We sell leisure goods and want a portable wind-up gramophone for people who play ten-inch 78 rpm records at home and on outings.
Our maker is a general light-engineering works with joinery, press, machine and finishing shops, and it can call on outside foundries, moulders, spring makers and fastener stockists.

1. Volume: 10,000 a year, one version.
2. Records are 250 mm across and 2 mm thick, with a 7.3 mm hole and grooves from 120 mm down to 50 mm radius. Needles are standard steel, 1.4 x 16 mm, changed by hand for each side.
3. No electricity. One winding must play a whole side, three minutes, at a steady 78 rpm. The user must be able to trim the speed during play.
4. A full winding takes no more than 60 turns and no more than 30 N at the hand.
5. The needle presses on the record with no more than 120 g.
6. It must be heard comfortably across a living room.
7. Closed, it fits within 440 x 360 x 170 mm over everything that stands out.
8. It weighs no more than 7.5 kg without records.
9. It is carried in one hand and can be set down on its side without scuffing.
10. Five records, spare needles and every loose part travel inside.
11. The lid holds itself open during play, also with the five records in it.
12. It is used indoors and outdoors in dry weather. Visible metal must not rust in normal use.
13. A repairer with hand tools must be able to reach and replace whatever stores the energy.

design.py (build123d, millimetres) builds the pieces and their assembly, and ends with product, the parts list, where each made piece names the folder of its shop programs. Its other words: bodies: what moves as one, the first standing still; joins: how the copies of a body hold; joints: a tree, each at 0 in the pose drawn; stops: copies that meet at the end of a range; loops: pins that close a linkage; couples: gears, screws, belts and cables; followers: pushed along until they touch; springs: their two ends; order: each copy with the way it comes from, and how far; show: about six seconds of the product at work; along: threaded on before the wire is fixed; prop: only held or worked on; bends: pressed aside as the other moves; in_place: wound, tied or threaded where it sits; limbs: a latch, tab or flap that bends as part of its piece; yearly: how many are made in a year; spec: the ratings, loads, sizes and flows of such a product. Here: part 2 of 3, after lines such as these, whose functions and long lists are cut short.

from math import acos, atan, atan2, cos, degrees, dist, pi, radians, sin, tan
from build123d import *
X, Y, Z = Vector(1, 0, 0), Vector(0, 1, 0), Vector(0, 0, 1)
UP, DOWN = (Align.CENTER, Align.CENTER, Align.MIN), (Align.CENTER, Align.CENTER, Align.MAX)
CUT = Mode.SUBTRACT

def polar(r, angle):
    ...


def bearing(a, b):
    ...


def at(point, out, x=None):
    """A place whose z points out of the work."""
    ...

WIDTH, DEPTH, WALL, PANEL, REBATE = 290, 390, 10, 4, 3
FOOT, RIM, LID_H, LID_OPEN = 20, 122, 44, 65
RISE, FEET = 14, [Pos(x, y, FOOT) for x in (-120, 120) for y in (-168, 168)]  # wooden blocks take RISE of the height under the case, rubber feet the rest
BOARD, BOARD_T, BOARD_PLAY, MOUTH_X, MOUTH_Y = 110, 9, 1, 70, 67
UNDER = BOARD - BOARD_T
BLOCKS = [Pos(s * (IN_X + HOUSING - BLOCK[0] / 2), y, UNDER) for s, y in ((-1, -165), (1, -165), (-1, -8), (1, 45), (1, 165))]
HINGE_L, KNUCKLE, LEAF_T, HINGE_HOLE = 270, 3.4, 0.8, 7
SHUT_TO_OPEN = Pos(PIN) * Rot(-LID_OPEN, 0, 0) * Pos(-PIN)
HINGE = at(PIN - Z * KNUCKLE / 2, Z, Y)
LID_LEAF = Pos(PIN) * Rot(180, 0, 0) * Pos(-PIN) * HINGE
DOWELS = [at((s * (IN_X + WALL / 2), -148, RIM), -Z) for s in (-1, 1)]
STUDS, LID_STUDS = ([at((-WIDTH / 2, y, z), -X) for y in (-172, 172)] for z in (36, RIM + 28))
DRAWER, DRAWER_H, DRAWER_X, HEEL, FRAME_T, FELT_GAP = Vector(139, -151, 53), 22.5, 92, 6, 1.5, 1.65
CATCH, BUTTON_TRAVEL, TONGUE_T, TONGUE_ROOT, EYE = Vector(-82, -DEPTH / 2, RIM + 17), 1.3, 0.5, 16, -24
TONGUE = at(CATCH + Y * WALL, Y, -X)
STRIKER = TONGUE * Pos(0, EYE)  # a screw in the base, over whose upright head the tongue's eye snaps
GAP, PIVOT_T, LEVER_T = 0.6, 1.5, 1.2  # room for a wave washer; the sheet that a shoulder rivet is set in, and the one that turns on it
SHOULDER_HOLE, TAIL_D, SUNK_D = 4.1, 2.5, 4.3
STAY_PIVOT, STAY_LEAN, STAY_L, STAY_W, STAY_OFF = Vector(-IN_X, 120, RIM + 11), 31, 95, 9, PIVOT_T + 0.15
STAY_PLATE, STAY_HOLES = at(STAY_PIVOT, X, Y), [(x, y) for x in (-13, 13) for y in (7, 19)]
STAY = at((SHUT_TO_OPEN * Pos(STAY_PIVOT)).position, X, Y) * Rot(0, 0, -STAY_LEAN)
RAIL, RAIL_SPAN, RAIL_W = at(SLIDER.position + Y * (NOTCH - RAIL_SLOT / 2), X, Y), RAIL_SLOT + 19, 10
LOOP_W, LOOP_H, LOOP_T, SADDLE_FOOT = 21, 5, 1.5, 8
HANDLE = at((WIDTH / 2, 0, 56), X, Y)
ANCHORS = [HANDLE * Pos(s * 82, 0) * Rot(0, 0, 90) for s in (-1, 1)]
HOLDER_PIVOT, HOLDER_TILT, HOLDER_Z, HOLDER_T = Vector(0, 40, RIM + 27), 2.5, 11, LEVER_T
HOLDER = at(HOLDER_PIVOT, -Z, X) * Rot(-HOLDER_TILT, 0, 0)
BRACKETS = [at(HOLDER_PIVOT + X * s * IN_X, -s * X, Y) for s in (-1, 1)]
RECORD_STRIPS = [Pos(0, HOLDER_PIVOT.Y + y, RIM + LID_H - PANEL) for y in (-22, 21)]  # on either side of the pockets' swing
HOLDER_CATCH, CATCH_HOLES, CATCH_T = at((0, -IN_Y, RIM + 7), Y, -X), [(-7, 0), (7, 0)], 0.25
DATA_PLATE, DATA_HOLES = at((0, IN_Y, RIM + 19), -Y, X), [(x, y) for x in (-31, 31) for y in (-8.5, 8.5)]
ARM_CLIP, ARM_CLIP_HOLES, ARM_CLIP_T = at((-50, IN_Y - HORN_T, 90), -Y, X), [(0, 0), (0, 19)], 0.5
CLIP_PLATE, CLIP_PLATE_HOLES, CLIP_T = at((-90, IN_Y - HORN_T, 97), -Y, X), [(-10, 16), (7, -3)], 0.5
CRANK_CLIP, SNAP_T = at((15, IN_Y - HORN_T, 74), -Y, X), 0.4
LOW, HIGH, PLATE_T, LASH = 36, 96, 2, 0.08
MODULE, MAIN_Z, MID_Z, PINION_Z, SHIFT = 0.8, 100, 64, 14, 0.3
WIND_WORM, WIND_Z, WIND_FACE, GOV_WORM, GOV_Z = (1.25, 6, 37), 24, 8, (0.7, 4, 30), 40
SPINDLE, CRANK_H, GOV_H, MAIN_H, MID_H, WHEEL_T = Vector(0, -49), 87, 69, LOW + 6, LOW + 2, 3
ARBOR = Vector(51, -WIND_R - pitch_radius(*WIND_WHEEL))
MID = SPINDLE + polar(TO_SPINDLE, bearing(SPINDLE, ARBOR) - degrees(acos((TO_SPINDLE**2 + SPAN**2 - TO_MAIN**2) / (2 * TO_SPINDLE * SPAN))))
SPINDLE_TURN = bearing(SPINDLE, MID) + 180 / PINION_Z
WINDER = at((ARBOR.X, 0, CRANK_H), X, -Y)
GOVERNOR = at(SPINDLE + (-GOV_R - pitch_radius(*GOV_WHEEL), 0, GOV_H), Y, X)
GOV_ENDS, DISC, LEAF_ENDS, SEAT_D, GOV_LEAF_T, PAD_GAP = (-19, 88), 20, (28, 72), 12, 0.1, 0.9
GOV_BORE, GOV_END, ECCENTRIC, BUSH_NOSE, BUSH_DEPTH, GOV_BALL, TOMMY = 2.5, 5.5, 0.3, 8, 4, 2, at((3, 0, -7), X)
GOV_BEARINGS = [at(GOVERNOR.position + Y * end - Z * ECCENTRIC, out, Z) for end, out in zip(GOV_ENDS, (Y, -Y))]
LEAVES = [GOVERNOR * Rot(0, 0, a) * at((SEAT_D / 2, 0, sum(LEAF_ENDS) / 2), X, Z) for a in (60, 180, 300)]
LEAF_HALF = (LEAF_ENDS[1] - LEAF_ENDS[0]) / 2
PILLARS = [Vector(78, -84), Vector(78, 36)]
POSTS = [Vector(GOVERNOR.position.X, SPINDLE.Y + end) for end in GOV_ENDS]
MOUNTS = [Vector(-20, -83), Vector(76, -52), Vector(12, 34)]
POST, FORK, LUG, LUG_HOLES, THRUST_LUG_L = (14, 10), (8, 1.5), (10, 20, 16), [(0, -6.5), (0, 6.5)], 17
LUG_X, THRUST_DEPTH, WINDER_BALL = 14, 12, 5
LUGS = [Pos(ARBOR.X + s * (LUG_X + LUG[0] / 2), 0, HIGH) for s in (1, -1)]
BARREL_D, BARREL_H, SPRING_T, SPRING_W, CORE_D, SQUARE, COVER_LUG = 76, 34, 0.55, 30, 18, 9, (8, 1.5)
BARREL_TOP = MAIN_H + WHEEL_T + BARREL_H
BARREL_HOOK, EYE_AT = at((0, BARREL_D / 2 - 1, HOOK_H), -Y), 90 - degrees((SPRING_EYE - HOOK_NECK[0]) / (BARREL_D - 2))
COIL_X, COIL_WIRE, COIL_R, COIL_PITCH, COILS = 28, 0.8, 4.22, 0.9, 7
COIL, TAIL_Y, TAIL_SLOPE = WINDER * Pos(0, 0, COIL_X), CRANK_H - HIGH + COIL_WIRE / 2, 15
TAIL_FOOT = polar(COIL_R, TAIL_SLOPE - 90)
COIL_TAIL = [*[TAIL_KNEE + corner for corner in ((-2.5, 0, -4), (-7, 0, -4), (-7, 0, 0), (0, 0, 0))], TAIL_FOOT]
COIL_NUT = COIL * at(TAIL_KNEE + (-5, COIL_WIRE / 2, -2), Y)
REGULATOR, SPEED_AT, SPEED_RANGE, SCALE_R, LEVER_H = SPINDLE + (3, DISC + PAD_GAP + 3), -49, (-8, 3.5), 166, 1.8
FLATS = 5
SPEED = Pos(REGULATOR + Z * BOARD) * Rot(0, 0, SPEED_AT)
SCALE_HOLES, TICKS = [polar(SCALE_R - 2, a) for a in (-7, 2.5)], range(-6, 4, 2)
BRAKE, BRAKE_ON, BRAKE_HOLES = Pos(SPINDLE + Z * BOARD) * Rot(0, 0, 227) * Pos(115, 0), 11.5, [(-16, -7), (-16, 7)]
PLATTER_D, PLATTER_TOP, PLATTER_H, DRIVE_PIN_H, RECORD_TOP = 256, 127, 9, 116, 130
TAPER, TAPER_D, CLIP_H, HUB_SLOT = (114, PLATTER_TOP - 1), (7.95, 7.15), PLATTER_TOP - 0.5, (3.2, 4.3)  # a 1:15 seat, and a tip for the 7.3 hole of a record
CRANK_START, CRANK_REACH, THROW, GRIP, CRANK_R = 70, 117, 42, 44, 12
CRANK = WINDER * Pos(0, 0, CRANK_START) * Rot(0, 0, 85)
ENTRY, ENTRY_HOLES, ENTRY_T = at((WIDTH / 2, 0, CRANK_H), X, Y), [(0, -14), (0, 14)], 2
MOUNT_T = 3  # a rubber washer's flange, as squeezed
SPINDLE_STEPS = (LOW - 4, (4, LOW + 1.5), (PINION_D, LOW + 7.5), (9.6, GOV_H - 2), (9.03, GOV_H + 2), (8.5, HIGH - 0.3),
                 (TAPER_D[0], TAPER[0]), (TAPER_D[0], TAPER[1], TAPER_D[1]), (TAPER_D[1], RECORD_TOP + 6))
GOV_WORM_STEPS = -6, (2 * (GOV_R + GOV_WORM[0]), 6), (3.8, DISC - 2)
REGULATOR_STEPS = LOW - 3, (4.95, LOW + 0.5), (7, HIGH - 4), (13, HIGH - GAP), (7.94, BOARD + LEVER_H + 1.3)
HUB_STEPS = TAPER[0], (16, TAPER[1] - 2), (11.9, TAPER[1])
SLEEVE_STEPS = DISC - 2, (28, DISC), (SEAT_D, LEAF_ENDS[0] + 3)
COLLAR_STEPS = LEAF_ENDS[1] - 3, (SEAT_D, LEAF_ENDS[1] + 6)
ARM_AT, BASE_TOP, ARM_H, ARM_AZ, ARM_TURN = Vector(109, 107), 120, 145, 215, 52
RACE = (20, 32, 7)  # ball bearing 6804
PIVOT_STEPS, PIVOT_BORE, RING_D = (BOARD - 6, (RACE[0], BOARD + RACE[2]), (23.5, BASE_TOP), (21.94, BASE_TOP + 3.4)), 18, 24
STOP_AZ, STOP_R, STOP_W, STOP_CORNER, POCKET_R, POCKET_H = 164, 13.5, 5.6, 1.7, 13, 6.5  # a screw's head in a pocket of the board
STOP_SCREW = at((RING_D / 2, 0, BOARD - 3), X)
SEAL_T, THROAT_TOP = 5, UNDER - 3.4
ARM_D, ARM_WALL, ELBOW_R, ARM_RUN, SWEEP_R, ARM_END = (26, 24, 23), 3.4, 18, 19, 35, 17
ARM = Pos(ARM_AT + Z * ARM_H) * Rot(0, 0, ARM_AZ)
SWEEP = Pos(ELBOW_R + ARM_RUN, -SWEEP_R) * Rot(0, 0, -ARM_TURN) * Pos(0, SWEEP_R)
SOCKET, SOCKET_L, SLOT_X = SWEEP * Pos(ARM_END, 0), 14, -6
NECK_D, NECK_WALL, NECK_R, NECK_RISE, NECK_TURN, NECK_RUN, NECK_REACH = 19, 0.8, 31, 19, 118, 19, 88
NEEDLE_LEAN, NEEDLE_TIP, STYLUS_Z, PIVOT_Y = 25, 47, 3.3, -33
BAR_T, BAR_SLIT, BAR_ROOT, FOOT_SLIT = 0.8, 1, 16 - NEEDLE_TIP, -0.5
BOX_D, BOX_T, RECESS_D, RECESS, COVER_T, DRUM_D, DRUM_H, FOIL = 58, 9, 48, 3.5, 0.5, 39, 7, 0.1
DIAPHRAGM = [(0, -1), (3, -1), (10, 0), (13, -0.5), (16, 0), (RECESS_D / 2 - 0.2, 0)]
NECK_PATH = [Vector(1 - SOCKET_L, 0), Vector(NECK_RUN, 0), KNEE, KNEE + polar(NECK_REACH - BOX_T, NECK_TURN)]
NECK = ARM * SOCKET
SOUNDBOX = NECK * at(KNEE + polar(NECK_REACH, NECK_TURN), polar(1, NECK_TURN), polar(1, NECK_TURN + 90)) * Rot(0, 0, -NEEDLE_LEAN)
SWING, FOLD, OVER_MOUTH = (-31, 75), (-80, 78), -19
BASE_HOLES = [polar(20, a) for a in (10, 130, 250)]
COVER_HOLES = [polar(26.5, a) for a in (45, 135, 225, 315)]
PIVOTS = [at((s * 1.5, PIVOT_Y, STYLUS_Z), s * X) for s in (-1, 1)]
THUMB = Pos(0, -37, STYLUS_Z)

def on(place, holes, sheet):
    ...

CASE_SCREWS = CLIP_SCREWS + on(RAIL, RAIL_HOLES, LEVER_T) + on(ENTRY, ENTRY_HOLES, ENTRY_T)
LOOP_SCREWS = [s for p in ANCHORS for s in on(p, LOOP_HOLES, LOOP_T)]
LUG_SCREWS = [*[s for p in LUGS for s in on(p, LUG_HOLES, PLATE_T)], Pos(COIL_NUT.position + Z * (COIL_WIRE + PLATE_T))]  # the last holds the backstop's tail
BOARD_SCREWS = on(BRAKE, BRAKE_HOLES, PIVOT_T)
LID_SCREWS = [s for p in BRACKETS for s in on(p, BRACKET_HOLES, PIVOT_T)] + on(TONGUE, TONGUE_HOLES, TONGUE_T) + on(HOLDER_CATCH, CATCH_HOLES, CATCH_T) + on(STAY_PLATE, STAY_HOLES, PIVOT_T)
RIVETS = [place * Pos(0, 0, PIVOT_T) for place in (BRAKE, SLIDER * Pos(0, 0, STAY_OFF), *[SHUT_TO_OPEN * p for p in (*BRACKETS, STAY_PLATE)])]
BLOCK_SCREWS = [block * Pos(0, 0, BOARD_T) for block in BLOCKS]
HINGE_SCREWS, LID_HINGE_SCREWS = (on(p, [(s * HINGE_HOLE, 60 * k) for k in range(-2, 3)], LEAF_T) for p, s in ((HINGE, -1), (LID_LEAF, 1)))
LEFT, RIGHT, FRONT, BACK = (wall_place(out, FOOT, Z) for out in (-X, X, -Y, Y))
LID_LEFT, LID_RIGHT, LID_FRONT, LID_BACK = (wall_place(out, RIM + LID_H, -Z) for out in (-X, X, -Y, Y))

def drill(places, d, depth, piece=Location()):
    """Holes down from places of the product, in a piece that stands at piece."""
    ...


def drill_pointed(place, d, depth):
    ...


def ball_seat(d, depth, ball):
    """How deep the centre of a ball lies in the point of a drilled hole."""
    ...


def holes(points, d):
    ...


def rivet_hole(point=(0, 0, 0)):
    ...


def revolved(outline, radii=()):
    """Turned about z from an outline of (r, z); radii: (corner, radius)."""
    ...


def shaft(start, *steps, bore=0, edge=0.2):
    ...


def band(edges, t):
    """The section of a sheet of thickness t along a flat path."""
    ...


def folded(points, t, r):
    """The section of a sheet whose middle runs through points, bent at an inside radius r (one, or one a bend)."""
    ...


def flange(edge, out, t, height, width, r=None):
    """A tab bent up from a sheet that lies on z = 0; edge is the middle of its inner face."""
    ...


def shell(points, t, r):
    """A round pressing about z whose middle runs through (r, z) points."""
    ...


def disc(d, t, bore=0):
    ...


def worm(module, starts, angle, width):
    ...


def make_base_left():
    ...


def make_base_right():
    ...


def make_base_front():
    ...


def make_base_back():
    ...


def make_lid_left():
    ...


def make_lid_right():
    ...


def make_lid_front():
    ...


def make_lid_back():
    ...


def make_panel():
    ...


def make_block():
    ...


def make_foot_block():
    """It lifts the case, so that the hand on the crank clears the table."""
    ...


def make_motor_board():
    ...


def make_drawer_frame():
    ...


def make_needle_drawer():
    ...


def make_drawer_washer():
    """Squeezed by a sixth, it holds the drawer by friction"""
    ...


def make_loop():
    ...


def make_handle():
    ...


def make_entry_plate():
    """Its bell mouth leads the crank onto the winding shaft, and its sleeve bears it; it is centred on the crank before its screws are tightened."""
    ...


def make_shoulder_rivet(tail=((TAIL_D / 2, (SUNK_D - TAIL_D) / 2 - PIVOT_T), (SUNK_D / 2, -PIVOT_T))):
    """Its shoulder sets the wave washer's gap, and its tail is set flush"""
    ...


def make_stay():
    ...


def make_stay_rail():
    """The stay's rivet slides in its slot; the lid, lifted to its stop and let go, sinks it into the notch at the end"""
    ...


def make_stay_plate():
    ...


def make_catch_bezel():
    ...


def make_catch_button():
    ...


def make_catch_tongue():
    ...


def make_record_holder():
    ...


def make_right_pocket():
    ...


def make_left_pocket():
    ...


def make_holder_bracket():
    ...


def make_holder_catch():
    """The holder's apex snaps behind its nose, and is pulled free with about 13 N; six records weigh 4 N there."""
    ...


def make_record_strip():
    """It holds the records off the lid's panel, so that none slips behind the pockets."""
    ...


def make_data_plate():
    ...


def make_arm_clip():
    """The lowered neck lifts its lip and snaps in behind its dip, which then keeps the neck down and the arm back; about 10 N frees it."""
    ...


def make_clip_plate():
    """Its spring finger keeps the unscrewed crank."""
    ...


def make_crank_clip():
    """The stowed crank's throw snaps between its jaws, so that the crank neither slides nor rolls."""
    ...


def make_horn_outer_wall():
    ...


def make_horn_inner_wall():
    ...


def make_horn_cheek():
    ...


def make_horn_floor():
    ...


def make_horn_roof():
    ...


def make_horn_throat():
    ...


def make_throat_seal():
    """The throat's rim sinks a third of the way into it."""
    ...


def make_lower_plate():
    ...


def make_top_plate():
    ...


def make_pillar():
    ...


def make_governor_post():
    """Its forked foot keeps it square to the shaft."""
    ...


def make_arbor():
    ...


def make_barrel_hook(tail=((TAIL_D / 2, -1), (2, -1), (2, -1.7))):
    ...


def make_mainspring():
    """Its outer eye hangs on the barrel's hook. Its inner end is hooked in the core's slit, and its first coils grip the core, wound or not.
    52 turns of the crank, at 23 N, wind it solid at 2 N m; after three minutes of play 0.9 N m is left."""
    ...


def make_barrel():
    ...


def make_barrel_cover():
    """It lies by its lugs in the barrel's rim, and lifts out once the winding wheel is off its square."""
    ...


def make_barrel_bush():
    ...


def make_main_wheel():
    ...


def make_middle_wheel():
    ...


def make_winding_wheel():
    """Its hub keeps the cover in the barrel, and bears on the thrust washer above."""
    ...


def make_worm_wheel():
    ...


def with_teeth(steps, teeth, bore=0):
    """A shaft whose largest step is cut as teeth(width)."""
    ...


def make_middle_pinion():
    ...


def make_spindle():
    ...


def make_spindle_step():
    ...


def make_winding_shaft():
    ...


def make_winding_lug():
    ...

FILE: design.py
def make_thrust_lug():
    """A ball in the point of its bore takes the worm's thrust."""
    with BuildPart() as part:
        with Locations((LUG[0] / 2, 0)):
            Box(THRUST_LUG_L, *LUG[1:], align=(Align.MAX, Align.CENTER, Align.MAX))
        drill(on(Pos(), LUG_HOLES, 0), 3, 8)
        drill_pointed(at((LUG[0] / 2, 0, CRANK_H - HIGH), X), 8, THRUST_DEPTH)
    return part.part

def make_backstop():
    """Close coils, wound smaller than the shaft, with a tail screwed to the top plate: they open when the crank winds, and grip the other way."""
    with BuildPart() as part:
        with Locations((0, 0, -COIL_PITCH / 2)):
            add(disc(2 * COIL_R + COIL_WIRE, (COILS + 1) * COIL_PITCH, 2 * COIL_R - COIL_WIRE))
        add(bent_rod([*COIL_TAIL[:-1], TAIL_FOOT - polar(1, TAIL_SLOPE)], 1.5, COIL_WIRE))
    return part.part


def make_governor_shaft():
    return disc(GOV_BORE - 0.04, GOV_ENDS[1] - GOV_ENDS[0] - 2 * GOV_END)


def make_governor_worm():
    return with_teeth(GOV_WORM_STEPS, lambda width: worm(*GOV_WORM, width), GOV_BORE)


def bearing_blank():
    return shaft(-9, (5.97, BUSH_NOSE))


def make_governor_bearing():
    """An eccentric: slid in its post it sets the end play, turned by its tommy hole the worm's mesh. The shaft ends on a ball in it."""
    with BuildPart() as part:
        add(bearing_blank())
        drill_pointed(Pos(ECCENTRIC, 0, BUSH_NOSE), GOV_BORE, BUSH_DEPTH)
        drill([TOMMY], 1.5, 6)
    return part.part


def leaf_seat(steps, z):
    with BuildPart() as part:
        add(shaft(*steps, bore=GOV_BORE))
        drill([Rot(0, 0, a) * at((SEAT_D / 2, 0, z), X) for a in (60, 180, 300)], 2, 4.1)
    return part.part


def make_governor_sleeve():
    return leaf_seat(SLEEVE_STEPS, LEAF_ENDS[0])


def make_governor_collar():
    with BuildPart() as part:
        add(leaf_seat(COLLAR_STEPS, LEAF_ENDS[1]))
        drill_pointed(at((SEAT_D / 2, 0, LEAF_ENDS[1] + 3), X), 2.5, 6.8)
    return part.part


def make_governor_leaf():
    """With its 15 g weight it bows 4 mm at 780 rpm, and draws the disc 0.9 mm, onto the pad: 78 rpm at the record."""
    with BuildPart() as part:
        with BuildSketch():
            RectangleRounded(2 * LEAF_HALF + 6, 6, 1)
            holes([(s * LEAF_HALF, 0) for s in (-1, 0, 1)], 2.1)
        extrude(amount=GOV_LEAF_T)
    return part.part


def make_governor_weight():
    return shaft(0, (5, 1), (18, 8), bore=2)


def make_regulator_shaft():
    """Its collar and a clip squeeze a wave washer against the top plate, which keeps the setting."""
    with BuildPart() as part:
        add(shaft(*REGULATOR_STEPS))
        with Locations((0, 0, HIGH + PLATE_T - 0.05)):  # groove for a DIN 6799 6 clip
            add(disc(9, 0.75, 6), mode=CUT)
        with Locations([(0, s * (FLATS / 2 + 1), BOARD + LEVER_H) for s in (-1, 1)]):
            Box(8, 2, 2, align=UP, mode=CUT)
        drill([Pos(0, 0, REGULATOR_STEPS[-1][1])], 3, 10)
        drill([Rot(0, 0, -SPEED_AT) * at((4, 0, GOV_H), X)], 3, 8)
    return part.part


def make_governor_pad():
    return disc(6, 3, 3)


def make_rubber_washer():
    """One on each side of the board, with its spigot in the hole, so that no metal of the motor touches the wood."""
    return shaft(-4, (9, -0.25), (14, MOUNT_T + 0.25), bore=6, edge=0.5)


def make_motor_spacer():
    return disc(6, BOARD_T + 2 * MOUNT_T, 4.4)


def make_speed_lever():
    with BuildPart() as part:
        with BuildSketch():
            add(folded([(0, 0), (SCALE_R - 42, -13), (SCALE_R - 9, 0)], 6, 20))
            Circle(7.5)
            with Locations((SCALE_R, 0)):
                RectangleRounded(24, 12, 1)
                RectangleRounded(16, 6, 1, mode=CUT)
            RectangleRounded(8.1, FLATS + 0.06, 0.8, mode=CUT)
        extrude(amount=1.5)
        add(flange((SCALE_R + 13.5, 0), X, 1.5, 9, 7))
    return part.part


def make_speed_scale():
    with BuildPart() as part:
        ends = [Rot(0, 0, a) * Pos(SCALE_R, s * 6) for a, s in zip(SPEED_RANGE, (-1, 1))]
        with BuildSketch():
            add(band([Edge.make_circle(SCALE_R, start_angle=SPEED_RANGE[0] - 1.8, end_angle=SPEED_RANGE[1] + 1.8)], 13))
            holes(SCALE_HOLES, 1.3)
        extrude(amount=0.8)
        for end, s in zip(ends, (-1, 1)):
            add(end * flange((0, 0), s * Y, 0.8, 4.5, 10, 0.5))
        with Locations([Location(polar(SCALE_R + 3, a) + Z * 0.5, a) for a in TICKS]):  # ticks
            Box(4, 0.15, 1, align=UP, mode=CUT)
    return part.part


def make_brake_plate():
    with BuildPart() as part:
        with BuildSketch():
            with Locations((-9, 0)):
                RectangleRounded(25, 26, 1)
            Circle(5)
            holes(BRAKE_HOLES, 2.7)
        extrude(amount=PIVOT_T)
        add(flange((4.5, 9), X, PIVOT_T, 5.5, 5, PIVOT_T / 2))
        rivet_hole()
    return part.part


def make_brake_lever():
    with BuildPart() as part:
        with BuildSketch():
            Polygon((-4.5, 12), (-4.5, -24), (0, -24), (0, -7), (4.5, -4), (4.5, 12), align=None)
            with Locations(polar(17, -33)):
                RectangleRounded(36, 5, 1, rotation=-33)
            Circle(SHOULDER_HOLE / 2, mode=CUT)
        extrude(amount=LEVER_T)
        add(flange((1.5, -19.5), X, LEVER_T, 11.5, 9))
        add(Rot(0, 0, -33) * flange((25, 3.7), Y, LEVER_T, 5.5, 17))
    return part.part


def make_brake_pad():
    with BuildPart() as part:
        Box(9, 5, 3, align=UP)
    return part.part


def platter_pressing():
    r, z = PLATTER_D / 2 - 0.5, PLATTER_TOP - 0.5
    return shell([(0, z), (r, z), (r, PLATTER_TOP - PLATTER_H)], 1, 2)


def make_platter():
    with BuildPart() as part:
        add(platter_pressing())
        Hole(12)
    return part.part


def make_platter_disc():
    return disc(60, 2, 12)  # stiffens the platter round its hub


def make_platter_hub():
    """It seats on the spindle's taper; its slot clears the drive pin."""
    with BuildPart() as part:
        add(shaft(*HUB_STEPS))
        with Locations((0, 0, TAPER[0])):
            Cone(TAPER_D[0] / 2, TAPER_D[1] / 2, TAPER[1] - TAPER[0], align=UP, mode=CUT)
            Box(20, *HUB_SLOT, align=UP, mode=CUT)
    return part.part


def make_mat():
    return disc(PLATTER_D - 8, 1, 24)


def bent_rod(points, radius, d, bore=0):
    with BuildPart() as part:
        with BuildLine() as path:
            FilletPolyline(*points, radius=radius)
        with BuildSketch(Plane(points[0], z_dir=Vector(points[1]) - Vector(points[0]))):
            Circle(d / 2)
            if bore:
                Circle(bore / 2, mode=CUT)
        sweep(path=path.wire())
    return part.part


CRANK_PATH = [(0, 0, 0), (0, 0, CRANK_REACH), (THROW, 0, CRANK_REACH), (THROW, 0, CRANK_REACH + GRIP)]


def make_crank():
    with BuildPart() as part:
        add(bent_rod(CRANK_PATH, CRANK_R, 8))
        drill([at((0, 0, 0), -Z)], 5, 15)
        drill([Pos(CRANK_PATH[-1])], 4, 10)
    return part.part


def make_crank_knob():
    return revolved([(4.15, -31), (6.5, -31), (6.5, -20), (10, -6), (10, 5.7), (2.7, 5.7), (2.7, 0.2), (4.15, 0.2)], [(2, 20), (3, 20), (4, 3)])

# Tone arm and soundbox

def arm_body(less=0):
    """A tapered gravity casting, since tube cannot be bent so tightly"""
    big, mid, small = (d / 2 - less for d in ARM_D)
    foot = Plane.XY.offset(-ELBOW_R)
    with BuildPart() as body:
        with BuildSketch(foot):
            Circle(big)
        revolve(axis=Axis((ELBOW_R, 0, -ELBOW_R), Y), revolution_arc=90)
        with Locations(foot):
            Cone(big - 0.2, big, ARM_H - BASE_TOP - ELBOW_R, align=DOWN)
        with Locations(at((ELBOW_R, 0, 0), X)):
            Cone(big, mid, ARM_RUN, align=UP)
        with BuildSketch(Plane.YZ.offset(ELBOW_R + ARM_RUN)):
            Circle(mid)
        revolve(axis=Axis((ELBOW_R + ARM_RUN, -SWEEP_R, 0), -Z), revolution_arc=ARM_TURN)
        with Locations(SWEEP * at((0, 0, 0), X)):
            Cone(mid, small, ARM_END, align=UP)
    return body.part

def arm_outside():
    with BuildPart() as body:
        add(arm_body())
        with Locations(SOCKET * at((0, 0, 0), X)):  # a bead at the joint
            add(revolved([(0, -2.2), (11, -2.2), (12.4, -2), (12.4, 0.3), (0, 0.9)], [(2, 1), (3, 1)]))
        with Locations(SOCKET * NECK_SCREW):  # a seat for the stop screw
            Cone(4, 2.8, 2.4, align=DOWN)
    return body.part


NECK_SCREW = at((SLOT_X, -12.8, 0), -Y)
ARM_SOCKETS = [(at((0, 0, BASE_TOP - ARM_H), -Z), 22, 4), (SOCKET * at((1, 0, 0), X), NECK_D + 0.1, SOCKET_L + 1)]


def make_tone_arm():
    with BuildPart() as part:
        add(arm_outside())
        add(arm_body(ARM_WALL), mode=CUT)
        for socket in ARM_SOCKETS:
            drill_pointed(*socket)
        drill([SOCKET * NECK_SCREW], 2.5, 4)
    return part.part


def make_arm_pivot():
    """Soldered into the arm up to its shoulder, before the base and its bearing go on."""
    with BuildPart() as part:
        add(shaft(*PIVOT_STEPS, bore=PIVOT_BORE))
        drill([STOP_SCREW], 3.1, 4)
    return part.part


def make_arm_ring():
    """It keeps the bearing on the pivot; its screw enters the pivot's hole."""
    with BuildPart() as part:
        add(shaft(PIVOT_STEPS[0], (RING_D, BOARD), bore=RACE[0] + 0.1))
        drill([STOP_SCREW], 3, 4)
    return part.part


def arm_base_casting():
    with BuildPart() as part:
        add(revolved([(15.8, 0), (24, 0), (23.7, 8), (20, 8), (19.8, 10), (13.2, 10), (13.3, RACE[2]), (15.5, RACE[2])], [(2, 1.5), (3, 0.5), (4, 1.2), (7, 0.4)]))
        for boss in BASE_HOLES:
            middle = bearing(Vector(), boss) + 60
            with BuildPart(mode=CUT) as pocket:
                for z, width in ((0, 4.6), (6, 4)):
                    with BuildSketch(Plane.XY.offset(z)):
                        SlotArc(Edge.make_circle(boss.length, start_angle=middle - 44, end_angle=middle + 44), width)
                loft(ruled=True)
                fillet(pocket.edges().group_by(Axis.Z)[-1], 0.8)
    return part.part


def make_arm_base():
    """It holds the ball bearing's outer ring down on the board"""
    with BuildPart() as part:
        add(arm_base_casting())
        drill([at((0, 0, 0), -Z)], *RACE[1:])
        drill([at(p, -Z) for p in BASE_HOLES], 3, 6.5)
    return part.part


SLOT_ANGLE = -sum(FOLD) / 2
SLOT_DEPTH = (NECK_D / 2 - NECK_WALL - 0.1) * cos(radians(FOLD[1] - FOLD[0]) / 2) - 1.25 * sin(radians(FOLD[1] - FOLD[0]) / 2)


def make_swan_neck():
    with BuildPart() as part:
        add(bent_rod(NECK_PATH, NECK_R, NECK_D, NECK_D - 2 * NECK_WALL))
        with Locations(Rot(SLOT_ANGLE, 0, 0) * at((SLOT_X, -SLOT_DEPTH, 0), -Y, X)):  # the screw in this slot stops the neck both ways
            Box(3, 2 * NECK_D, NECK_D, align=UP, mode=CUT)
    return part.part


def soundbox_casting():
    r, back = BOX_D / 2, -RECESS - 2.2
    with BuildPart() as part:
        add(revolved([(0, back), (12.2, back), (12.65, -19), (13.8, -19), (14.1, back), (r - 1.6, back), (r - 1.4, -BOX_T), (r - 0.2, -BOX_T), (r, 0),
                      (RECESS_D / 2 + 0.1, 0), (RECESS_D / 2, -RECESS), (21, -RECESS), (20, -RECESS - 1), (0, -RECESS - 1)], [(7, 0.8), *[(corner, 0.4) for corner in (1, 4, 5, 10)]]))
        for s in (-1, 1):
            for y, length, high in ((PIVOT_Y + 2, 11, -5), (PIVOT_Y, 7, 6.5)):  # a pivot lug's root behind the cover, and its tip
                for z, less in ((0, 0), (high, 0.4)):
                    with BuildSketch(Plane((s * 6.5, y, z))):
                        RectangleRounded(7 - less, length - less, 1.5 - less / 2)
                loft(ruled=True)
    return part.part


def make_soundbox_body():
    with BuildPart() as part:
        add(soundbox_casting())
        Hole(8.5)
        drill(on(Pos(), COVER_HOLES, 0), 1.6, 4.5)
        drill([at((11, PIVOT_Y, STYLUS_Z), X)], 2.5, 22)
    return part.part


def make_isolator():
    """A push fit on the neck"""
    return disc(25, 10, NECK_D - 0.2)


def make_gasket():
    return disc(RECESS_D - 0.4, 2, RECESS_D - 6)


def make_diaphragm():
    with BuildPart() as part:
        add(shell(DIAPHRAGM, FOIL, 2))
        Hole(0.85)
    return part.part


def cover_pressing():
    t, r = COVER_T, DRUM_D / 2
    return shell([(0, DRUM_H), (r - 1, DRUM_H), (r - t / 2, t / 2), (BOX_D / 2, t / 2)], t, 1.2)


def cover_openings():
    """Five petals, the leaves between them, and the stylus bar's slot."""
    with BuildSketch() as petal:
        with BuildLine():
            ThreePointArc((6.5, 0), (10.5, 2.1), (14.5, 0))
            ThreePointArc((6.5, 0), (10.5, -2.1), (14.5, 0))
        make_face()
    with BuildSketch() as leaf:
        with BuildLine():
            for s in (-1, 1):
                ThreePointArc((4.5, 0), (9.5, s * 1.8), (13.5, s * 5.8))
                Polyline((13.5, s * 5.8), (14.5, s * 1.4), (16.5, 0))
        make_face()
    with BuildSketch() as openings:
        for shape, first in ((petal, -90), (leaf, 90)):
            with PolarLocations(0, 5, first):
                add(shape.sketch)
        with Locations((0, -23.5)):
            Rectangle(5.6, 14)
        with Locations(COVER_HOLES):
            Circle(0.9)
    return openings.sketch


def make_soundbox_cover():
    with BuildPart() as part:
        add(cover_pressing())
        extrude(cover_openings(), 2 * DRUM_H, both=True, mode=CUT)
    return part.part


def make_stylus_bar():
    """A tapered blade on edge, stiff the way that it drives the diaphragm"""
    low, high = STYLUS_Z - 2.5, STYLUS_Z + 2.5
    with BuildPart() as part:
        with BuildSketch(Plane.YZ) as blade:
            Polygon((BAR_ROOT, low), (-18, low), (-3, FOOT_SLIT), (2, FOOT_SLIT), (2, FOOT_SLIT + 2), (-24, high), (BAR_ROOT, high), align=None)
            fillet(blade.vertices(), 0.4)
        extrude(amount=BAR_T / 2, both=True)
    return part.part


FOOT_STEPS = DIAPHRAGM[0][1] + (FOIL - RECESS) / 2, (3, FOOT_SLIT + 1.5)


def make_stylus_foot():
    """Soldered on the bar's tip; a screw from behind clamps the diaphragm to it"""
    with BuildPart() as part:
        add(shaft(*FOOT_STEPS, bore=1.6, edge=0.1))
        with Locations((0, 0, FOOT_SLIT)):
            Box(BAR_SLIT, 4, 2, align=UP, mode=CUT)
    return part.part


def make_needle_holder():
    with BuildPart() as part:
        with Locations((0, -34, STYLUS_Z + 0.5)):
            Box(5, 12, 6)
        drill([at((0, -40, STYLUS_Z), -Y)], 1.7, 12)
        drill([THUMB * Pos(0, 0, 3.5)], 2, 6)
        with Locations((0, BAR_ROOT + 2, STYLUS_Z)):  # a slit for the bar
            Box(BAR_SLIT, 4, 8, mode=CUT)
        with Locations(PIVOTS):
            Cone(0, 1, 1, align=UP, mode=CUT)
    return part.part


def make_thumbscrew():
    return shaft(0.55, (2, 5.5), (7, 8))


# Bought pieces

def screw(d, length):
    """ISO 7045."""
    head, high = {1.6: (3.2, 1.3), 2: (4, 1.6), 2.5: (5, 2.1), 3: (5.6, 2.4), 4: (8, 3.1)}[d]
    with BuildPart() as part:
        add(revolved([(0, -length), (d / 2, -length), (d / 2, 0), (head / 2, 0), (head / 2, high), (0, high)], [(4, high / 2)]))
        with Locations((0, 0, high)), PolarLocations(0, 2, 0, 180):
            Box(d, d / 5, high, mode=CUT)
    return part.part


def set_screw(d, length):
    with BuildPart() as part:
        Cylinder(d / 2, length, align=DOWN)
        with BuildSketch():
            RegularPolygon(d / 4, 6, major_radius=False)
        extrude(amount=-d / 2, mode=CUT)
    return part.part


def wood_screw(d, length, sunk=False):
    """Slotted, with a round head (DIN 96) or a countersunk one."""
    point = [(0, -length), (0.1, -length), (d / 2, 1.2 * d - length)]
    with BuildPart() as part:
        add(revolved(point + [(d / 2, -d / 2), (d, 0), (0, 0)]) if sunk else revolved(point + [(d / 2, 0), (d, 0), (d, 0.7 * d), (0, 0.7 * d)], [(5, 0.6 * d)]))
        with Locations((0, 0, 0 if sunk else 0.7 * d)):
            Box(2 * d, d / 4, d / 2, mode=CUT)
    return part.part


def nail(head, high, d, length):
    with BuildPart() as part:
        with BuildSketch(Plane.XZ):
            with BuildLine():
                Polyline((0, high), (0, -length), (d / 2, d - length), (d / 2, 0), (head / 2, 0))
                TangentArc((0, high), (head / 2, 0), tangent=(1, 0))
            make_face()
        revolve(axis=Axis.Z)
    return part.part


def cap_screw(d, length, head):
    with BuildPart() as part:
        add(shaft(-length, (d, 0), (head, d)))
        with BuildSketch(Plane.XY.offset(d)):
            RegularPolygon(0.42 * d, 6, major_radius=False)
        extrude(amount=-0.55 * d, mode=CUT)
    return part.part


def make_tee_nut():
    return shaft(-6.9, (5.3, 0), (15, 1.1), bore=4)


def e_clip(groove, outside, t):
    with BuildPart() as part:
        add(disc(outside, t, groove))
        Box(outside, 0.85 * groove, 2 * t, align=(Align.MIN, Align.CENTER, Align.CENTER), mode=CUT)
    return part.part


def nut(d, across, high):
    with BuildPart() as part:
        with BuildSketch():
            RegularPolygon(across / 2, 6, major_radius=False)
            Circle(d / 2, mode=CUT)
        extrude(amount=high)
    return part.part


def hinge_leaf(side):
    with BuildPart() as leaf:
        with Locations((side * 6.25, 0)):
            Box(12.5, HINGE_L, LEAF_T, align=UP)
        with Locations(at((0, 0, KNUCKLE / 2), Y)):
            Cylinder(KNUCKLE / 2, HINGE_L)
        with Locations([(0, 15 * k + 7.5 - HINGE_L / 2) for k in range(side < 0, HINGE_L // 15, 2)]):
            Box(KNUCKLE + 0.6, 15.2, 2 * KNUCKLE + 1, mode=CUT)
        with Locations(at((0, 0, KNUCKLE / 2), Y)):
            Cylinder(0.9 if side < 0 else 0.93, HINGE_L, mode=Mode.ADD if side < 0 else CUT)
        with Locations((side * HINGE_HOLE, 0, LEAF_T)), GridLocations(0, 60, 1, 5):
            CounterSinkHole(1.7, 2.5, counter_sink_angle=90)
    return leaf.part


PAD_D = 3  # nominal diameter: that of the drilled hole
PAD_L = 16  # length
PAD_WALL = 0.6  # wall thickness
PAD_CHAMFER = 0.6  # length of the tapered ends
PAD_SLOT = 0.36  # slot width, fitted


def make_pad_pin():
    with BuildPart() as pin:
        with Locations((0, 0, -PAD_L / 2)):
            Cylinder(PAD_D / 2, PAD_L)
            chamfer(pin.edges().filter_by(GeomType.CIRCLE), PAD_CHAMFER, 0.5 * PAD_WALL)
            Cylinder(PAD_D / 2 - PAD_WALL, PAD_L, mode=Mode.SUBTRACT)
        with Locations((0, -PAD_D / 2, -PAD_L / 2)):
            Box(PAD_SLOT, PAD_D, PAD_L, mode=Mode.SUBTRACT)
    return pin.part


DRIVE_D = 2.5  # nominal diameter: that of the drilled hole
DRIVE_L = 16  # length
DRIVE_WALL = 0.5  # wall thickness
DRIVE_CHAMFER = 0.5  # length of the tapered ends
DRIVE_SLOT = 0.3  # slot width, fitted


def make_drive_pin():
    with BuildPart() as pin:
        with Locations((0, 0, -DRIVE_L / 2)):
            Cylinder(DRIVE_D / 2, DRIVE_L)
            chamfer(pin.edges().filter_by(GeomType.CIRCLE), DRIVE_CHAMFER, 0.5 * DRIVE_WALL)
            Cylinder(DRIVE_D / 2 - DRIVE_WALL, DRIVE_L, mode=Mode.SUBTRACT)
        with Locations((0, -DRIVE_D / 2, -DRIVE_L / 2)):
            Box(DRIVE_SLOT, DRIVE_D, DRIVE_L, mode=Mode.SUBTRACT)
    return pin.part


def make_record():
    return revolved([(3.65, 0), (125, 0), (125, 2), (48, 2), (48, 1.7), (40, 1.7), (40, 2), (3.65, 2)], [(1, 0.8), (2, 0.8)])


def make_needle():
    return revolved([(0, 0), (0.08, 0), (0.7, 7), (0.7, 16), (0, 16)])


if __name__ == "__main__":
    LID = SHUT_TO_OPEN
    panel, block, loop, bracket, post, pillar, spacer = make_panel(), make_block(), make_loop(), make_holder_bracket(), make_governor_post(), make_pillar(), make_motor_spacer()
    leaf, weight, gov_bearing, rubber, gasket = make_governor_leaf(), make_governor_weight(), make_governor_bearing(), make_rubber_washer(), make_gasket()
    fitting_screw, block_screw, hinge_screw = wood_screw(2.5, 8), wood_screw(3, 20), wood_screw(2.5, 12, True)
    frame_screw, mount_screw, base_screw, leaf_screw, loop_screw, cover_screw = (screw(*s) for s in ((3, 8), (4, 25), (3, 14), (2, 3), (4, 12), (1.6, 4)))
    foot, stud, tack, dowel, wave, washer = revolved([(0, RISE - FOOT), (7.5, RISE - FOOT), (9, 0), (0, 0)]), nail(16, 4, 1.45, 8), nail(2.4, 0.9, 1.2, 8), disc(3, 14), disc(9, 0.5, 4.3), disc(12, 1, 4.3)
    grub, pivot_screw, lock_nut, rivet = set_screw(3, 4), revolved([(0, 0), (1.25, 1.25), (1.25, 12), (0, 12)]), nut(2.5, 5, 1.25), make_shoulder_rivet()
    small_washer, motor_nut, tee_nut, ball = disc(9, 0.8, 3.2), nut(4, 7, 5), make_tee_nut(), Sphere(GOV_BALL / 2)
    spindle_at = Pos(SPINDLE) * Rot(0, 0, SPINDLE_TURN)
    shaft_at, brake_lever = Pos(REGULATOR) * Rot(0, 0, SPEED_AT), BRAKE * Pos(0, 0, PIVOT_T + GAP)
    button, pivot_at = LID * at(CATCH, -Y), Pos(ARM_AT) * Rot(0, 0, STOP_AZ)
    foot_block, record_strip = make_foot_block(), make_record_strip()
    assembly = Compound(children=[
        Pos(0, 0, FOOT) * panel,  # Panel-1
        LEFT * make_base_left(),  # Base left-1
        RIGHT * make_base_right(),  # Base right-1
        FRONT * make_base_front(),  # Base front-1
        BACK * make_base_back(),  # Base back-1
        *[place * block for place in BLOCKS],  # Block
        *[place * foot_block for place in FEET],  # Foot block
        *[place * Pos(0, 0, -RISE) * foot for place in FEET],  # Foot
        make_motor_board(),  # Motor board-1
        *[place * small_washer for place in BLOCK_SCREWS + [SPEED * Pos(0, 0, LEVER_H + 1.5)]],  # Small washer
        *[place * Pos(0, 0, 0.8) * block_screw for place in BLOCK_SCREWS],  # Board screw
        LID * Pos(0, 0, RIM + LID_H - PANEL) * panel,  # Panel-2
        LID * LID_LEFT * make_lid_left(),  # Lid left-1
        LID * LID_RIGHT * make_lid_right(),  # Lid right-1
        LID * LID_FRONT * make_lid_front(),  # Lid front-1
        LID * LID_BACK * make_lid_back(),  # Lid back-1
        *[place * stud for place in STUDS + [LID * s for s in LID_STUDS]],  # Stud
        *[LID * place * Pos(0, 0, -9) * dowel for place in DOWELS],  # Dowel
        HINGE * hinge_leaf(-1),  # Hinge base leaf-1
        LID * LID_LEAF * hinge_leaf(1),  # Hinge lid leaf-1
        *[place * hinge_screw for place in HINGE_SCREWS + [LID * s for s in LID_HINGE_SCREWS]],  # Hinge screw
        *[place * fitting_screw for place in CASE_SCREWS + BOARD_SCREWS + [LID * s for s in LID_SCREWS]],  # Wood screw
        STAY * Pos(0, 0, STAY_OFF) * make_stay(),  # Stay-1
        LID * STAY_PLATE * make_stay_plate(),  # Stay plate-1
        RAIL * make_stay_rail(),  # Stay rail-1
        *[place * rivet for place in RIVETS],  # Shoulder rivet
        *[place * wave for place in RIVETS[:4]],  # Wave washer
        *[place * loop for place in ANCHORS],  # Loop
        *[place * loop_screw for place in LOOP_SCREWS],  # Loop screw
        *[place * at(-Z * (LOOP_T + WALL), -Z) * tee_nut for place in LOOP_SCREWS],  # Tee nut
        HANDLE * make_handle(),  # Handle-1
        ENTRY * make_entry_plate(),  # Entry plate-1
        button * make_catch_bezel(),  # Catch bezel-1
        button * make_catch_button(),  # Catch button-1
        button * Pos(0, 0, -7.1) * e_clip(3.2, 7, 0.6),  # Button clip-1
        LID * TONGUE * make_catch_tongue(),  # Catch tongue-1
        STRIKER * revolved([(0, -6.5), (1.45, -6.5), (1.45, 0), (2.8, 0), (2.8, 1.8), (0, 1.8)], [(4, 0.5)]),  # Striker-1
        LID * HOLDER * Pos(0, 0, HOLDER_Z) * make_record_holder(),  # Record holder-1
        LID * HOLDER * make_left_pocket(),  # Left pocket-1
        LID * HOLDER * make_right_pocket(),  # Right pocket-1
        *[LID * place * bracket for place in BRACKETS],  # Holder bracket

        LID * HOLDER_CATCH * make_holder_catch(),  # Holder catch-1
        LID * DATA_PLATE * make_data_plate(),  # Data plate-1
        *[LID * place * record_strip for place in RECORD_STRIPS],  # Record strip
        *[place * tack for place in on(LID * DATA_PLATE, DATA_HOLES, 0.5) + on(SPEED, SCALE_HOLES, 0.8)],  # Tack
        ARM_CLIP * make_arm_clip(),  # Arm clip-1
        CLIP_PLATE * make_clip_plate(),  # Clip plate-1

        CRANK_CLIP * make_crank_clip(),  # Crank clip-1
        Pos(DRAWER) * make_drawer_frame(),  # Drawer frame-1
        Pos(DRAWER + Z * (FRAME_T + FELT_GAP)) * make_needle_drawer(),  # Needle drawer-1
        Pos(DRAWER + Z * FRAME_T) * make_drawer_washer(),  # Drawer washer-1
        Pos(DRAWER + Z * 0.25) * disc(3, 22),  # Drawer pin-1
        make_horn_floor(),  # Horn floor-1
        make_horn_outer_wall(),  # Horn outer wall-1
        make_horn_inner_wall(),  # Horn inner wall-1
        make_horn_cheek(),  # Horn cheek-1
        make_horn_roof(),  # Horn roof-1
        Pos(ARM_AT) * make_horn_throat(),  # Horn throat-1
        Pos(ARM_AT + Z * (UNDER - SEAL_T)) * make_throat_seal(),  # Throat seal-1
        Pos(0, 0, LOW - PLATE_T) * make_lower_plate(),  # Lower plate-1
        Pos(0, 0, HIGH) * make_top_plate(),  # Top plate-1
        *[Pos(p) * pillar for p in PILLARS],  # Pillar
        *[Pos(p) * post for p in POSTS],  # Governor post
        *[at(p + Z * z, out) * frame_screw for z, out in ((LOW - PLATE_T, -Z), (HIGH + PLATE_T, Z)) for p in PILLARS + POSTS],  # Frame screw
        *[at(p + Z * z, out) * rubber for z, out in ((UNDER, -Z), (BOARD, Z)) for p in MOUNTS],  # Rubber washer
        *[place * spacer for place in on(Pos(), MOUNTS, HIGH + PLATE_T)],  # Motor spacer
        *[place * washer for place in on(Pos(), MOUNTS, BOARD + MOUNT_T)],  # Washer
        *[place * mount_screw for place in on(Pos(), MOUNTS, BOARD + MOUNT_T + 1)],  # Motor screw
        *[at(p + Z * HIGH, -Z) * motor_nut for p in MOUNTS],  # Motor nut
        Pos(ARBOR) * make_arbor(),  # Arbor-1
        Pos(ARBOR) * make_mainspring(),  # Mainspring-1
        Pos(ARBOR) * make_barrel(),  # Barrel-1
        Pos(ARBOR) * BARREL_HOOK * make_barrel_hook(),  # Barrel hook-1
        Pos(ARBOR + Z * (HIGH - 1)) * disc(14, 1, 8),  # Thrust washer-1
        Pos(ARBOR + Z * (BARREL_TOP - COVER_LUG[1])) * make_barrel_cover(),  # Barrel cover-1
        Pos(ARBOR) * make_barrel_bush(),  # Barrel bush-1
        Pos(ARBOR + Z * (MAIN_H + WHEEL_T / 2)) * Rot(0, 0, bearing(ARBOR, MID)) * make_main_wheel(),  # Main wheel-1
        Pos(ARBOR + Z * CRANK_H) * Rot(0, 0, 90) * make_winding_wheel(),  # Winding wheel-1
        Pos(MID) * Rot(0, 0, bearing(MID, ARBOR) + 180 / PINION_Z) * make_middle_pinion(),  # Middle pinion-1
        Pos(MID + Z * (MID_H + WHEEL_T / 2)) * Rot(0, 0, bearing(MID, SPINDLE)) * make_middle_wheel(),  # Middle wheel-1
        spindle_at * make_spindle(),  # Spindle-1
        Pos(SPINDLE) * make_spindle_step(),  # Spindle step-1
        Pos(SPINDLE + Z * (SPINDLE_STEPS[0] - 2)) * Sphere(2),  # Thrust ball-1
        Pos(SPINDLE + Z * GOV_H) * Rot(0, 0, 180) * make_worm_wheel(),  # Worm wheel-1
        WINDER * Rot(0, 0, 180 / WIND_WORM[1]) * make_winding_shaft(),  # Winding shaft-1
        LUGS[0] * make_winding_lug(),  # Winding lug-1
        LUGS[1] * make_thrust_lug(),  # Thrust lug-1
        WINDER * Pos(0, 0, -LUG_X - ball_seat(8, THRUST_DEPTH, WINDER_BALL)) * Sphere(WINDER_BALL / 2),  # Winder ball-1
        *[place * frame_screw for place in LUG_SCREWS],  # Lug screw
        COIL_NUT * nut(3, 5.5, 2.4),  # Backstop nut-1
        COIL * make_backstop(),  # Backstop-1
        CRANK * make_crank(),  # Crank-1
        CRANK * Pos(CRANK_PATH[-1]) * make_crank_knob(),  # Crank knob-1
        CRANK * Pos(CRANK_PATH[-1]) * shaft(-8, (4, 0), (5, 6), (9, 10)),  # Knob screw-1
        GOVERNOR * Pos(0, 0, GOV_ENDS[0] + GOV_END) * make_governor_shaft(),  # Governor shaft-1
        GOVERNOR * Rot(0, 0, 180 / GOV_WORM[1]) * make_governor_worm(),  # Governor worm-1
        *[place * gov_bearing for place in GOV_BEARINGS],  # Governor bearing
        *[place * Pos(ECCENTRIC, 0, BUSH_NOSE - ball_seat(GOV_BORE, BUSH_DEPTH, GOV_BALL)) * ball for place in GOV_BEARINGS],  # Governor ball
        *[at(p + (-6.98, 0, GOV_H - ECCENTRIC), -X) * grub for p in POSTS],  # Bearing screw
        GOVERNOR * make_governor_sleeve(),  # Governor sleeve-1
        GOVERNOR * make_governor_collar(),  # Governor collar-1
        GOVERNOR * at((5.23, 0, LEAF_ENDS[1] + 3), X) * set_screw(2.5, 4),  # Collar screw-1
        *[place * leaf for place in LEAVES],  # Governor leaf
        *[place * Pos(0, 0, GOV_LEAF_T) * weight for place in LEAVES],  # Governor weight
        *[place * s * leaf_screw for s in (Rot(180, 0, 0), Pos(LEAF_HALF, 0, GOV_LEAF_T), Pos(-LEAF_HALF, 0, GOV_LEAF_T)) for place in LEAVES],  # Leaf screw
        shaft_at * make_regulator_shaft(),  # Regulator shaft-1
        shaft_at * Pos(0, 0, HIGH - GAP) * disc(16, 0.5, 8.4),  # Large wave washer-1
        Pos(REGULATOR + Z * (HIGH + PLATE_T)) * e_clip(6, 12, 0.7),  # Regulator clip-1
        at(REGULATOR + (3.5, 0, GOV_H), X) * make_pad_pin(),  # Pad pin-1
        at(REGULATOR + (-9, 0, GOV_H), -X) * make_governor_pad(),  # Governor pad-1
        SPEED * Pos(0, 0, LEVER_H) * make_speed_lever(),  # Speed lever-1
        SPEED * make_speed_scale(),  # Speed scale-1
        SPEED * Pos(0, 0, LEVER_H + 2.3) * frame_screw,  # Lever screw-1
        NECK * NECK_SCREW * screw(2.5, 5),  # Small screw-1
        BRAKE * make_brake_plate(),  # Brake plate-1
        brake_lever * make_brake_lever(),  # Brake lever-1
        brake_lever * at((2.7, -19.5, 9), X, Y) * make_brake_pad(),  # Brake pad-1
        spindle_at * at((DRIVE_L / 2, 0, DRIVE_PIN_H), X, Z) * make_drive_pin(),  # Drive pin-1
        spindle_at * make_platter_hub(),  # Platter hub-1
        Pos(SPINDLE) * make_platter(),  # Platter-1
        Pos(SPINDLE + Z * (PLATTER_TOP - 3)) * make_platter_disc(),  # Platter disc-1
        Pos(SPINDLE + Z * CLIP_H) * e_clip(6, 12, 0.7),  # Platter clip-1
        Pos(SPINDLE + Z * PLATTER_TOP) * make_mat(),  # Mat-1
        Pos(SPINDLE + Z * (RECORD_TOP - 2)) * make_record(),  # Record-1
        Pos(ARM_AT + Z * BOARD) * make_arm_base(),  # Arm base-1
        *[at(ARM_AT + p + Z * UNDER, -Z) * base_screw for p in BASE_HOLES],  # Base screw
        Pos(ARM_AT + Z * BOARD) * disc(RACE[1], RACE[2], 24.3),  # Arm bearing outer-1
        Pos(ARM_AT + Z * BOARD) * disc(23.8, RACE[2], RACE[0]),  # Arm bearing inner-1
        pivot_at * make_arm_pivot(),  # Arm pivot-1
        pivot_at * make_arm_ring(),  # Arm ring-1
        pivot_at * STOP_SCREW * cap_screw(3, 3, 5.5),  # Stop screw-1
        ARM * make_tone_arm(),  # Tone arm-1
        NECK * make_swan_neck(),  # Swan neck-1
        SOUNDBOX * Pos(0, 0, -19) * make_isolator(),  # Isolator-1
        SOUNDBOX * make_soundbox_body(),  # Soundbox body-1
        *[SOUNDBOX * Pos(0, 0, z - RECESS / 2) * gasket for z in (-2 - FOIL / 2, FOIL / 2)],  # Gasket
        SOUNDBOX * Pos(0, 0, -RECESS / 2) * make_diaphragm(),  # Diaphragm-1
        SOUNDBOX * make_soundbox_cover(),  # Soundbox cover-1
        *[place * cover_screw for place in on(SOUNDBOX, COVER_HOLES, COVER_T)],  # Cover screw
        SOUNDBOX * make_stylus_bar(),  # Stylus bar-1
        SOUNDBOX * make_stylus_foot(),  # Stylus foot-1
        SOUNDBOX * at(Z * (FOOT_STEPS[0] - FOIL), -Z) * screw(1.6, 2),  # Foot screw-1
        SOUNDBOX * make_needle_holder(),  # Needle holder-1
        *[SOUNDBOX * place * pivot_screw for place in PIVOTS],  # Pivot screw
        *[SOUNDBOX * place * Pos(0, 0, 8.5) * lock_nut for place in PIVOTS],  # Lock nut
        SOUNDBOX * THUMB * make_thumbscrew(),  # Thumbscrew-1
        SOUNDBOX * at((0, -NEEDLE_TIP, STYLUS_Z - 0.15), Y) * make_needle(),  # Needle-1
    ])


def copies(name, last=1, first=1):
    return [f"{name}-{k}" for k in range(first, last + 1)]


def one(*names):
    return [name if name[-1].isdigit() or name[0] == "@" else name + "-1" for name in names]


def axis_of(place):
    return Plane(place).z_dir


def put(names, way=Z, travel=100, **words):
    return {"put": one(*names.split(", ") if isinstance(names, str) else names), **({} if "path" in words else {"from": way, "travel": travel}), **words}


def drive(name, places, first=1, travel=20):
    """One step for each fastener, along its own axis."""
    return [put(f"{name}-{k}", axis_of(place), travel) for k, place in enumerate(places, first)]


def group(name, first, *steps):
    return {"group": name, "steps": [{"put": one(first)}, *steps]}


def hinge(name, on, moves, place, axis=None, **words):
    return {"name": name, "type": "hinge", "on": on, "moves": moves, "at": place.position, "axis": axis or axis_of(place), **words}


def made(material, finish, names, **words):
    return {name: {"folder": name.lower().replace(" ", "_"), "material": material, "finish": finish, **words} for name in names.split(", ")}


def bought(what, finish="nickel", material="steel", **words):
    return {"bought": what, "finish": finish, "material": material, **words}


def threaded(d, pitch, start, end, male=True):
    return {"threads": [{"male": male, "d": d, "pitch": pitch, "from": start, "to": end}]}


CLOTH, SHEET, BAR, BRASS = "#5d4c35 leathercloth", "steel DC01", "free-cutting steel 11SMnPb30", "brass C360"
L, IN_LID, FACE, ACROSS = SHUT_TO_OPEN, axis_of(SHUT_TO_OPEN * Rot(180, 0, 0)), axis_of(SOUNDBOX), Plane(SOUNDBOX).x_dir
LID_FORE, ALONG_NECK, NEEDLE_WAY = axis_of(L * at(CATCH, -Y)), Plane(NECK).x_dir, -Plane(SOUNDBOX).y_dir
IN_CASE, IN_BOARD = len(CASE_SCREWS), len(CASE_SCREWS + BOARD_SCREWS)
HORN = ["Horn floor", "Horn inner wall", "Horn outer wall", "Horn cheek", "Horn roof", "Horn throat"]
STOWED = {"swing": SWING[0], "neck": FOLD[0]}

product = {
    "name": "Portable wind-up gramophone",
    "yearly": 10000,
    "pieces": {
        **made("pine", CLOTH, "Base left, Base right, Base front, Base back, Lid left, Lid right, Lid front, Lid back"),
        **made("plywood", CLOTH, "Panel, Motor board"),
        **made("pine", "pine", "Block"),
        **made("pine", "black paint", "Foot block"),
        **made(SHEET, "nickel", "Stay, Stay plate, Stay rail, Loop, Stylus bar, Record holder, Left pocket, Right pocket, Holder bracket, Drawer frame, Speed lever, Speed scale, Brake plate, Brake lever, Platter, Platter disc"),
        **made(SHEET, "black paint", ", ".join(HORN)),
        **made(SHEET, "zinc steel", "Lower plate, Top plate"),
        **made(SHEET, "steel", "Barrel, Barrel cover"),
        **made("cold-heading steel C10C", "nickel", "Shoulder rivet", set=True),
        **made("cold-heading steel C10C", "steel", "Barrel hook", set=True),
        **made("mild steel S235", "steel", "Main wheel, Governor post, Winding lug, Thrust lug, Motor spacer"),
        **made("mild steel S235", "nickel", "Crank", **threaded(5, 0.8, (0, 0, 0), (0, 0, 14), False)),
        **made(BAR, "steel", "Pillar, Regulator shaft, Platter hub, Governor collar, Arm ring"),
        **made("alloy steel 42CrMo4", "steel", "Arbor, Middle pinion, Governor worm"),
        **made("alloy steel 42CrMo4", "nickel", "Spindle"),
        **made("alloy steel 42CrMo4", "steel", "Winding shaft", **threaded(5, 0.8, (0, 0, CRANK_START + 2), (0, 0, CRANK_START + 9.5))),
        **made("hardened shaft steel", "steel", "Governor shaft"),
        **made(BRASS, "brass", "Barrel bush, Spindle step, Worm wheel, Governor bearing, Governor sleeve, Governor weight, Arm pivot, Stylus foot"),
        **made("case-hardening steel 16MnCr5", "steel", "Winding wheel"),
        **made(BRASS, "nickel", "Needle holder", **threaded(2, 0.4, (0, -37, STYLUS_Z + 0.5), (0, -37, STYLUS_Z + 3.5), False)),
        **made(BRASS, "#34363b paint", "Catch bezel, Catch button"),
        **made(BRASS, "#34363b paint", "Thumbscrew", **threaded(2, 0.4, (0, 0, 0.55), (0, 0, 4.5))),
        **made("brass C260", "brass", "Middle wheel"),
        **made("brass C260", "#2a2a28 paint", "Data plate"),
        **made("brass C260", "nickel", "Swan neck, Soundbox cover"),
        **made("brass CC754S", "nickel", "Tone arm"),
        **made("zinc", "nickel", "Arm base, Soundbox body, Entry plate"),
        **made("spring steel", "steel", "Mainspring, Governor leaf, Backstop", flexible=True),
        **made("stainless spring steel 301", "stainless steel", "Catch tongue, Holder catch, Arm clip, Clip plate, Crank clip", flexible=True),
        **made("aluminium 1050-H14", "aluminium", "Diaphragm", flexible=True),
        **made("bakelite", "#1b1c20 plastic", "Needle drawer"),
        **made("beech", "black paint", "Crank knob"),
        **made("leather", "#3b2a1c leather", "Handle"),
        **made("felt", "#4a3524 felt", "Mat, Brake pad, Governor pad, Drawer washer, Record strip"),
        **made("rubber NR", "black rubber", "Rubber washer, Gasket, Isolator"),
        **made("foam", "black foam", "Throat seal"),

        **{name: {"bought": size} for name, size in {
            "Foot": "FOOT 18x6", "Dowel": "ISO2338 3x14", "Drawer pin": "ISO2338 3x22", "Motor nut": "ISO10511 M4", "Backstop nut": "ISO4032 M3",
            "Hinge screw": "WOOD 2.5x12", "Frame screw": "ISO7045 M3x8", "Lug screw": "ISO7045 M3x8", "Motor screw": "ISO7045 M4x25", "Base screw": "ISO7045 M3x14",
            "Leaf screw": "ISO7045 M2x3", "Small screw": "ISO7045 M2.5x5", "Cover screw": "ISO7045 M1.6x4", "Foot screw": "ISO7045 M1.6x2", "Lever screw": "ISO7045 M3x8", "Loop screw": "ISO7045 M4x12",
            "Stop screw": "ISO4762 M3x3", "Bearing screw": "ISO4026 M3x4", "Collar screw": "ISO4026 M2.5x4", "Lock nut": "ISO4035 M2.5", "Wave washer": "DIN137 M4", "Large wave washer": "DIN137 M8",
            "Button clip": "DIN6799 3.2", "Platter clip": "DIN6799 6", "Regulator clip": "DIN6799 6", "Thrust ball": "BALL 4", "Winder ball": "BALL 5", "Governor ball": "BALL 2",  # dowels, clips and wave washers are ordered in stainless steel
            "Arm bearing outer": "BEARING 6804", "Arm bearing inner": "BEARING 6804"}.items()},
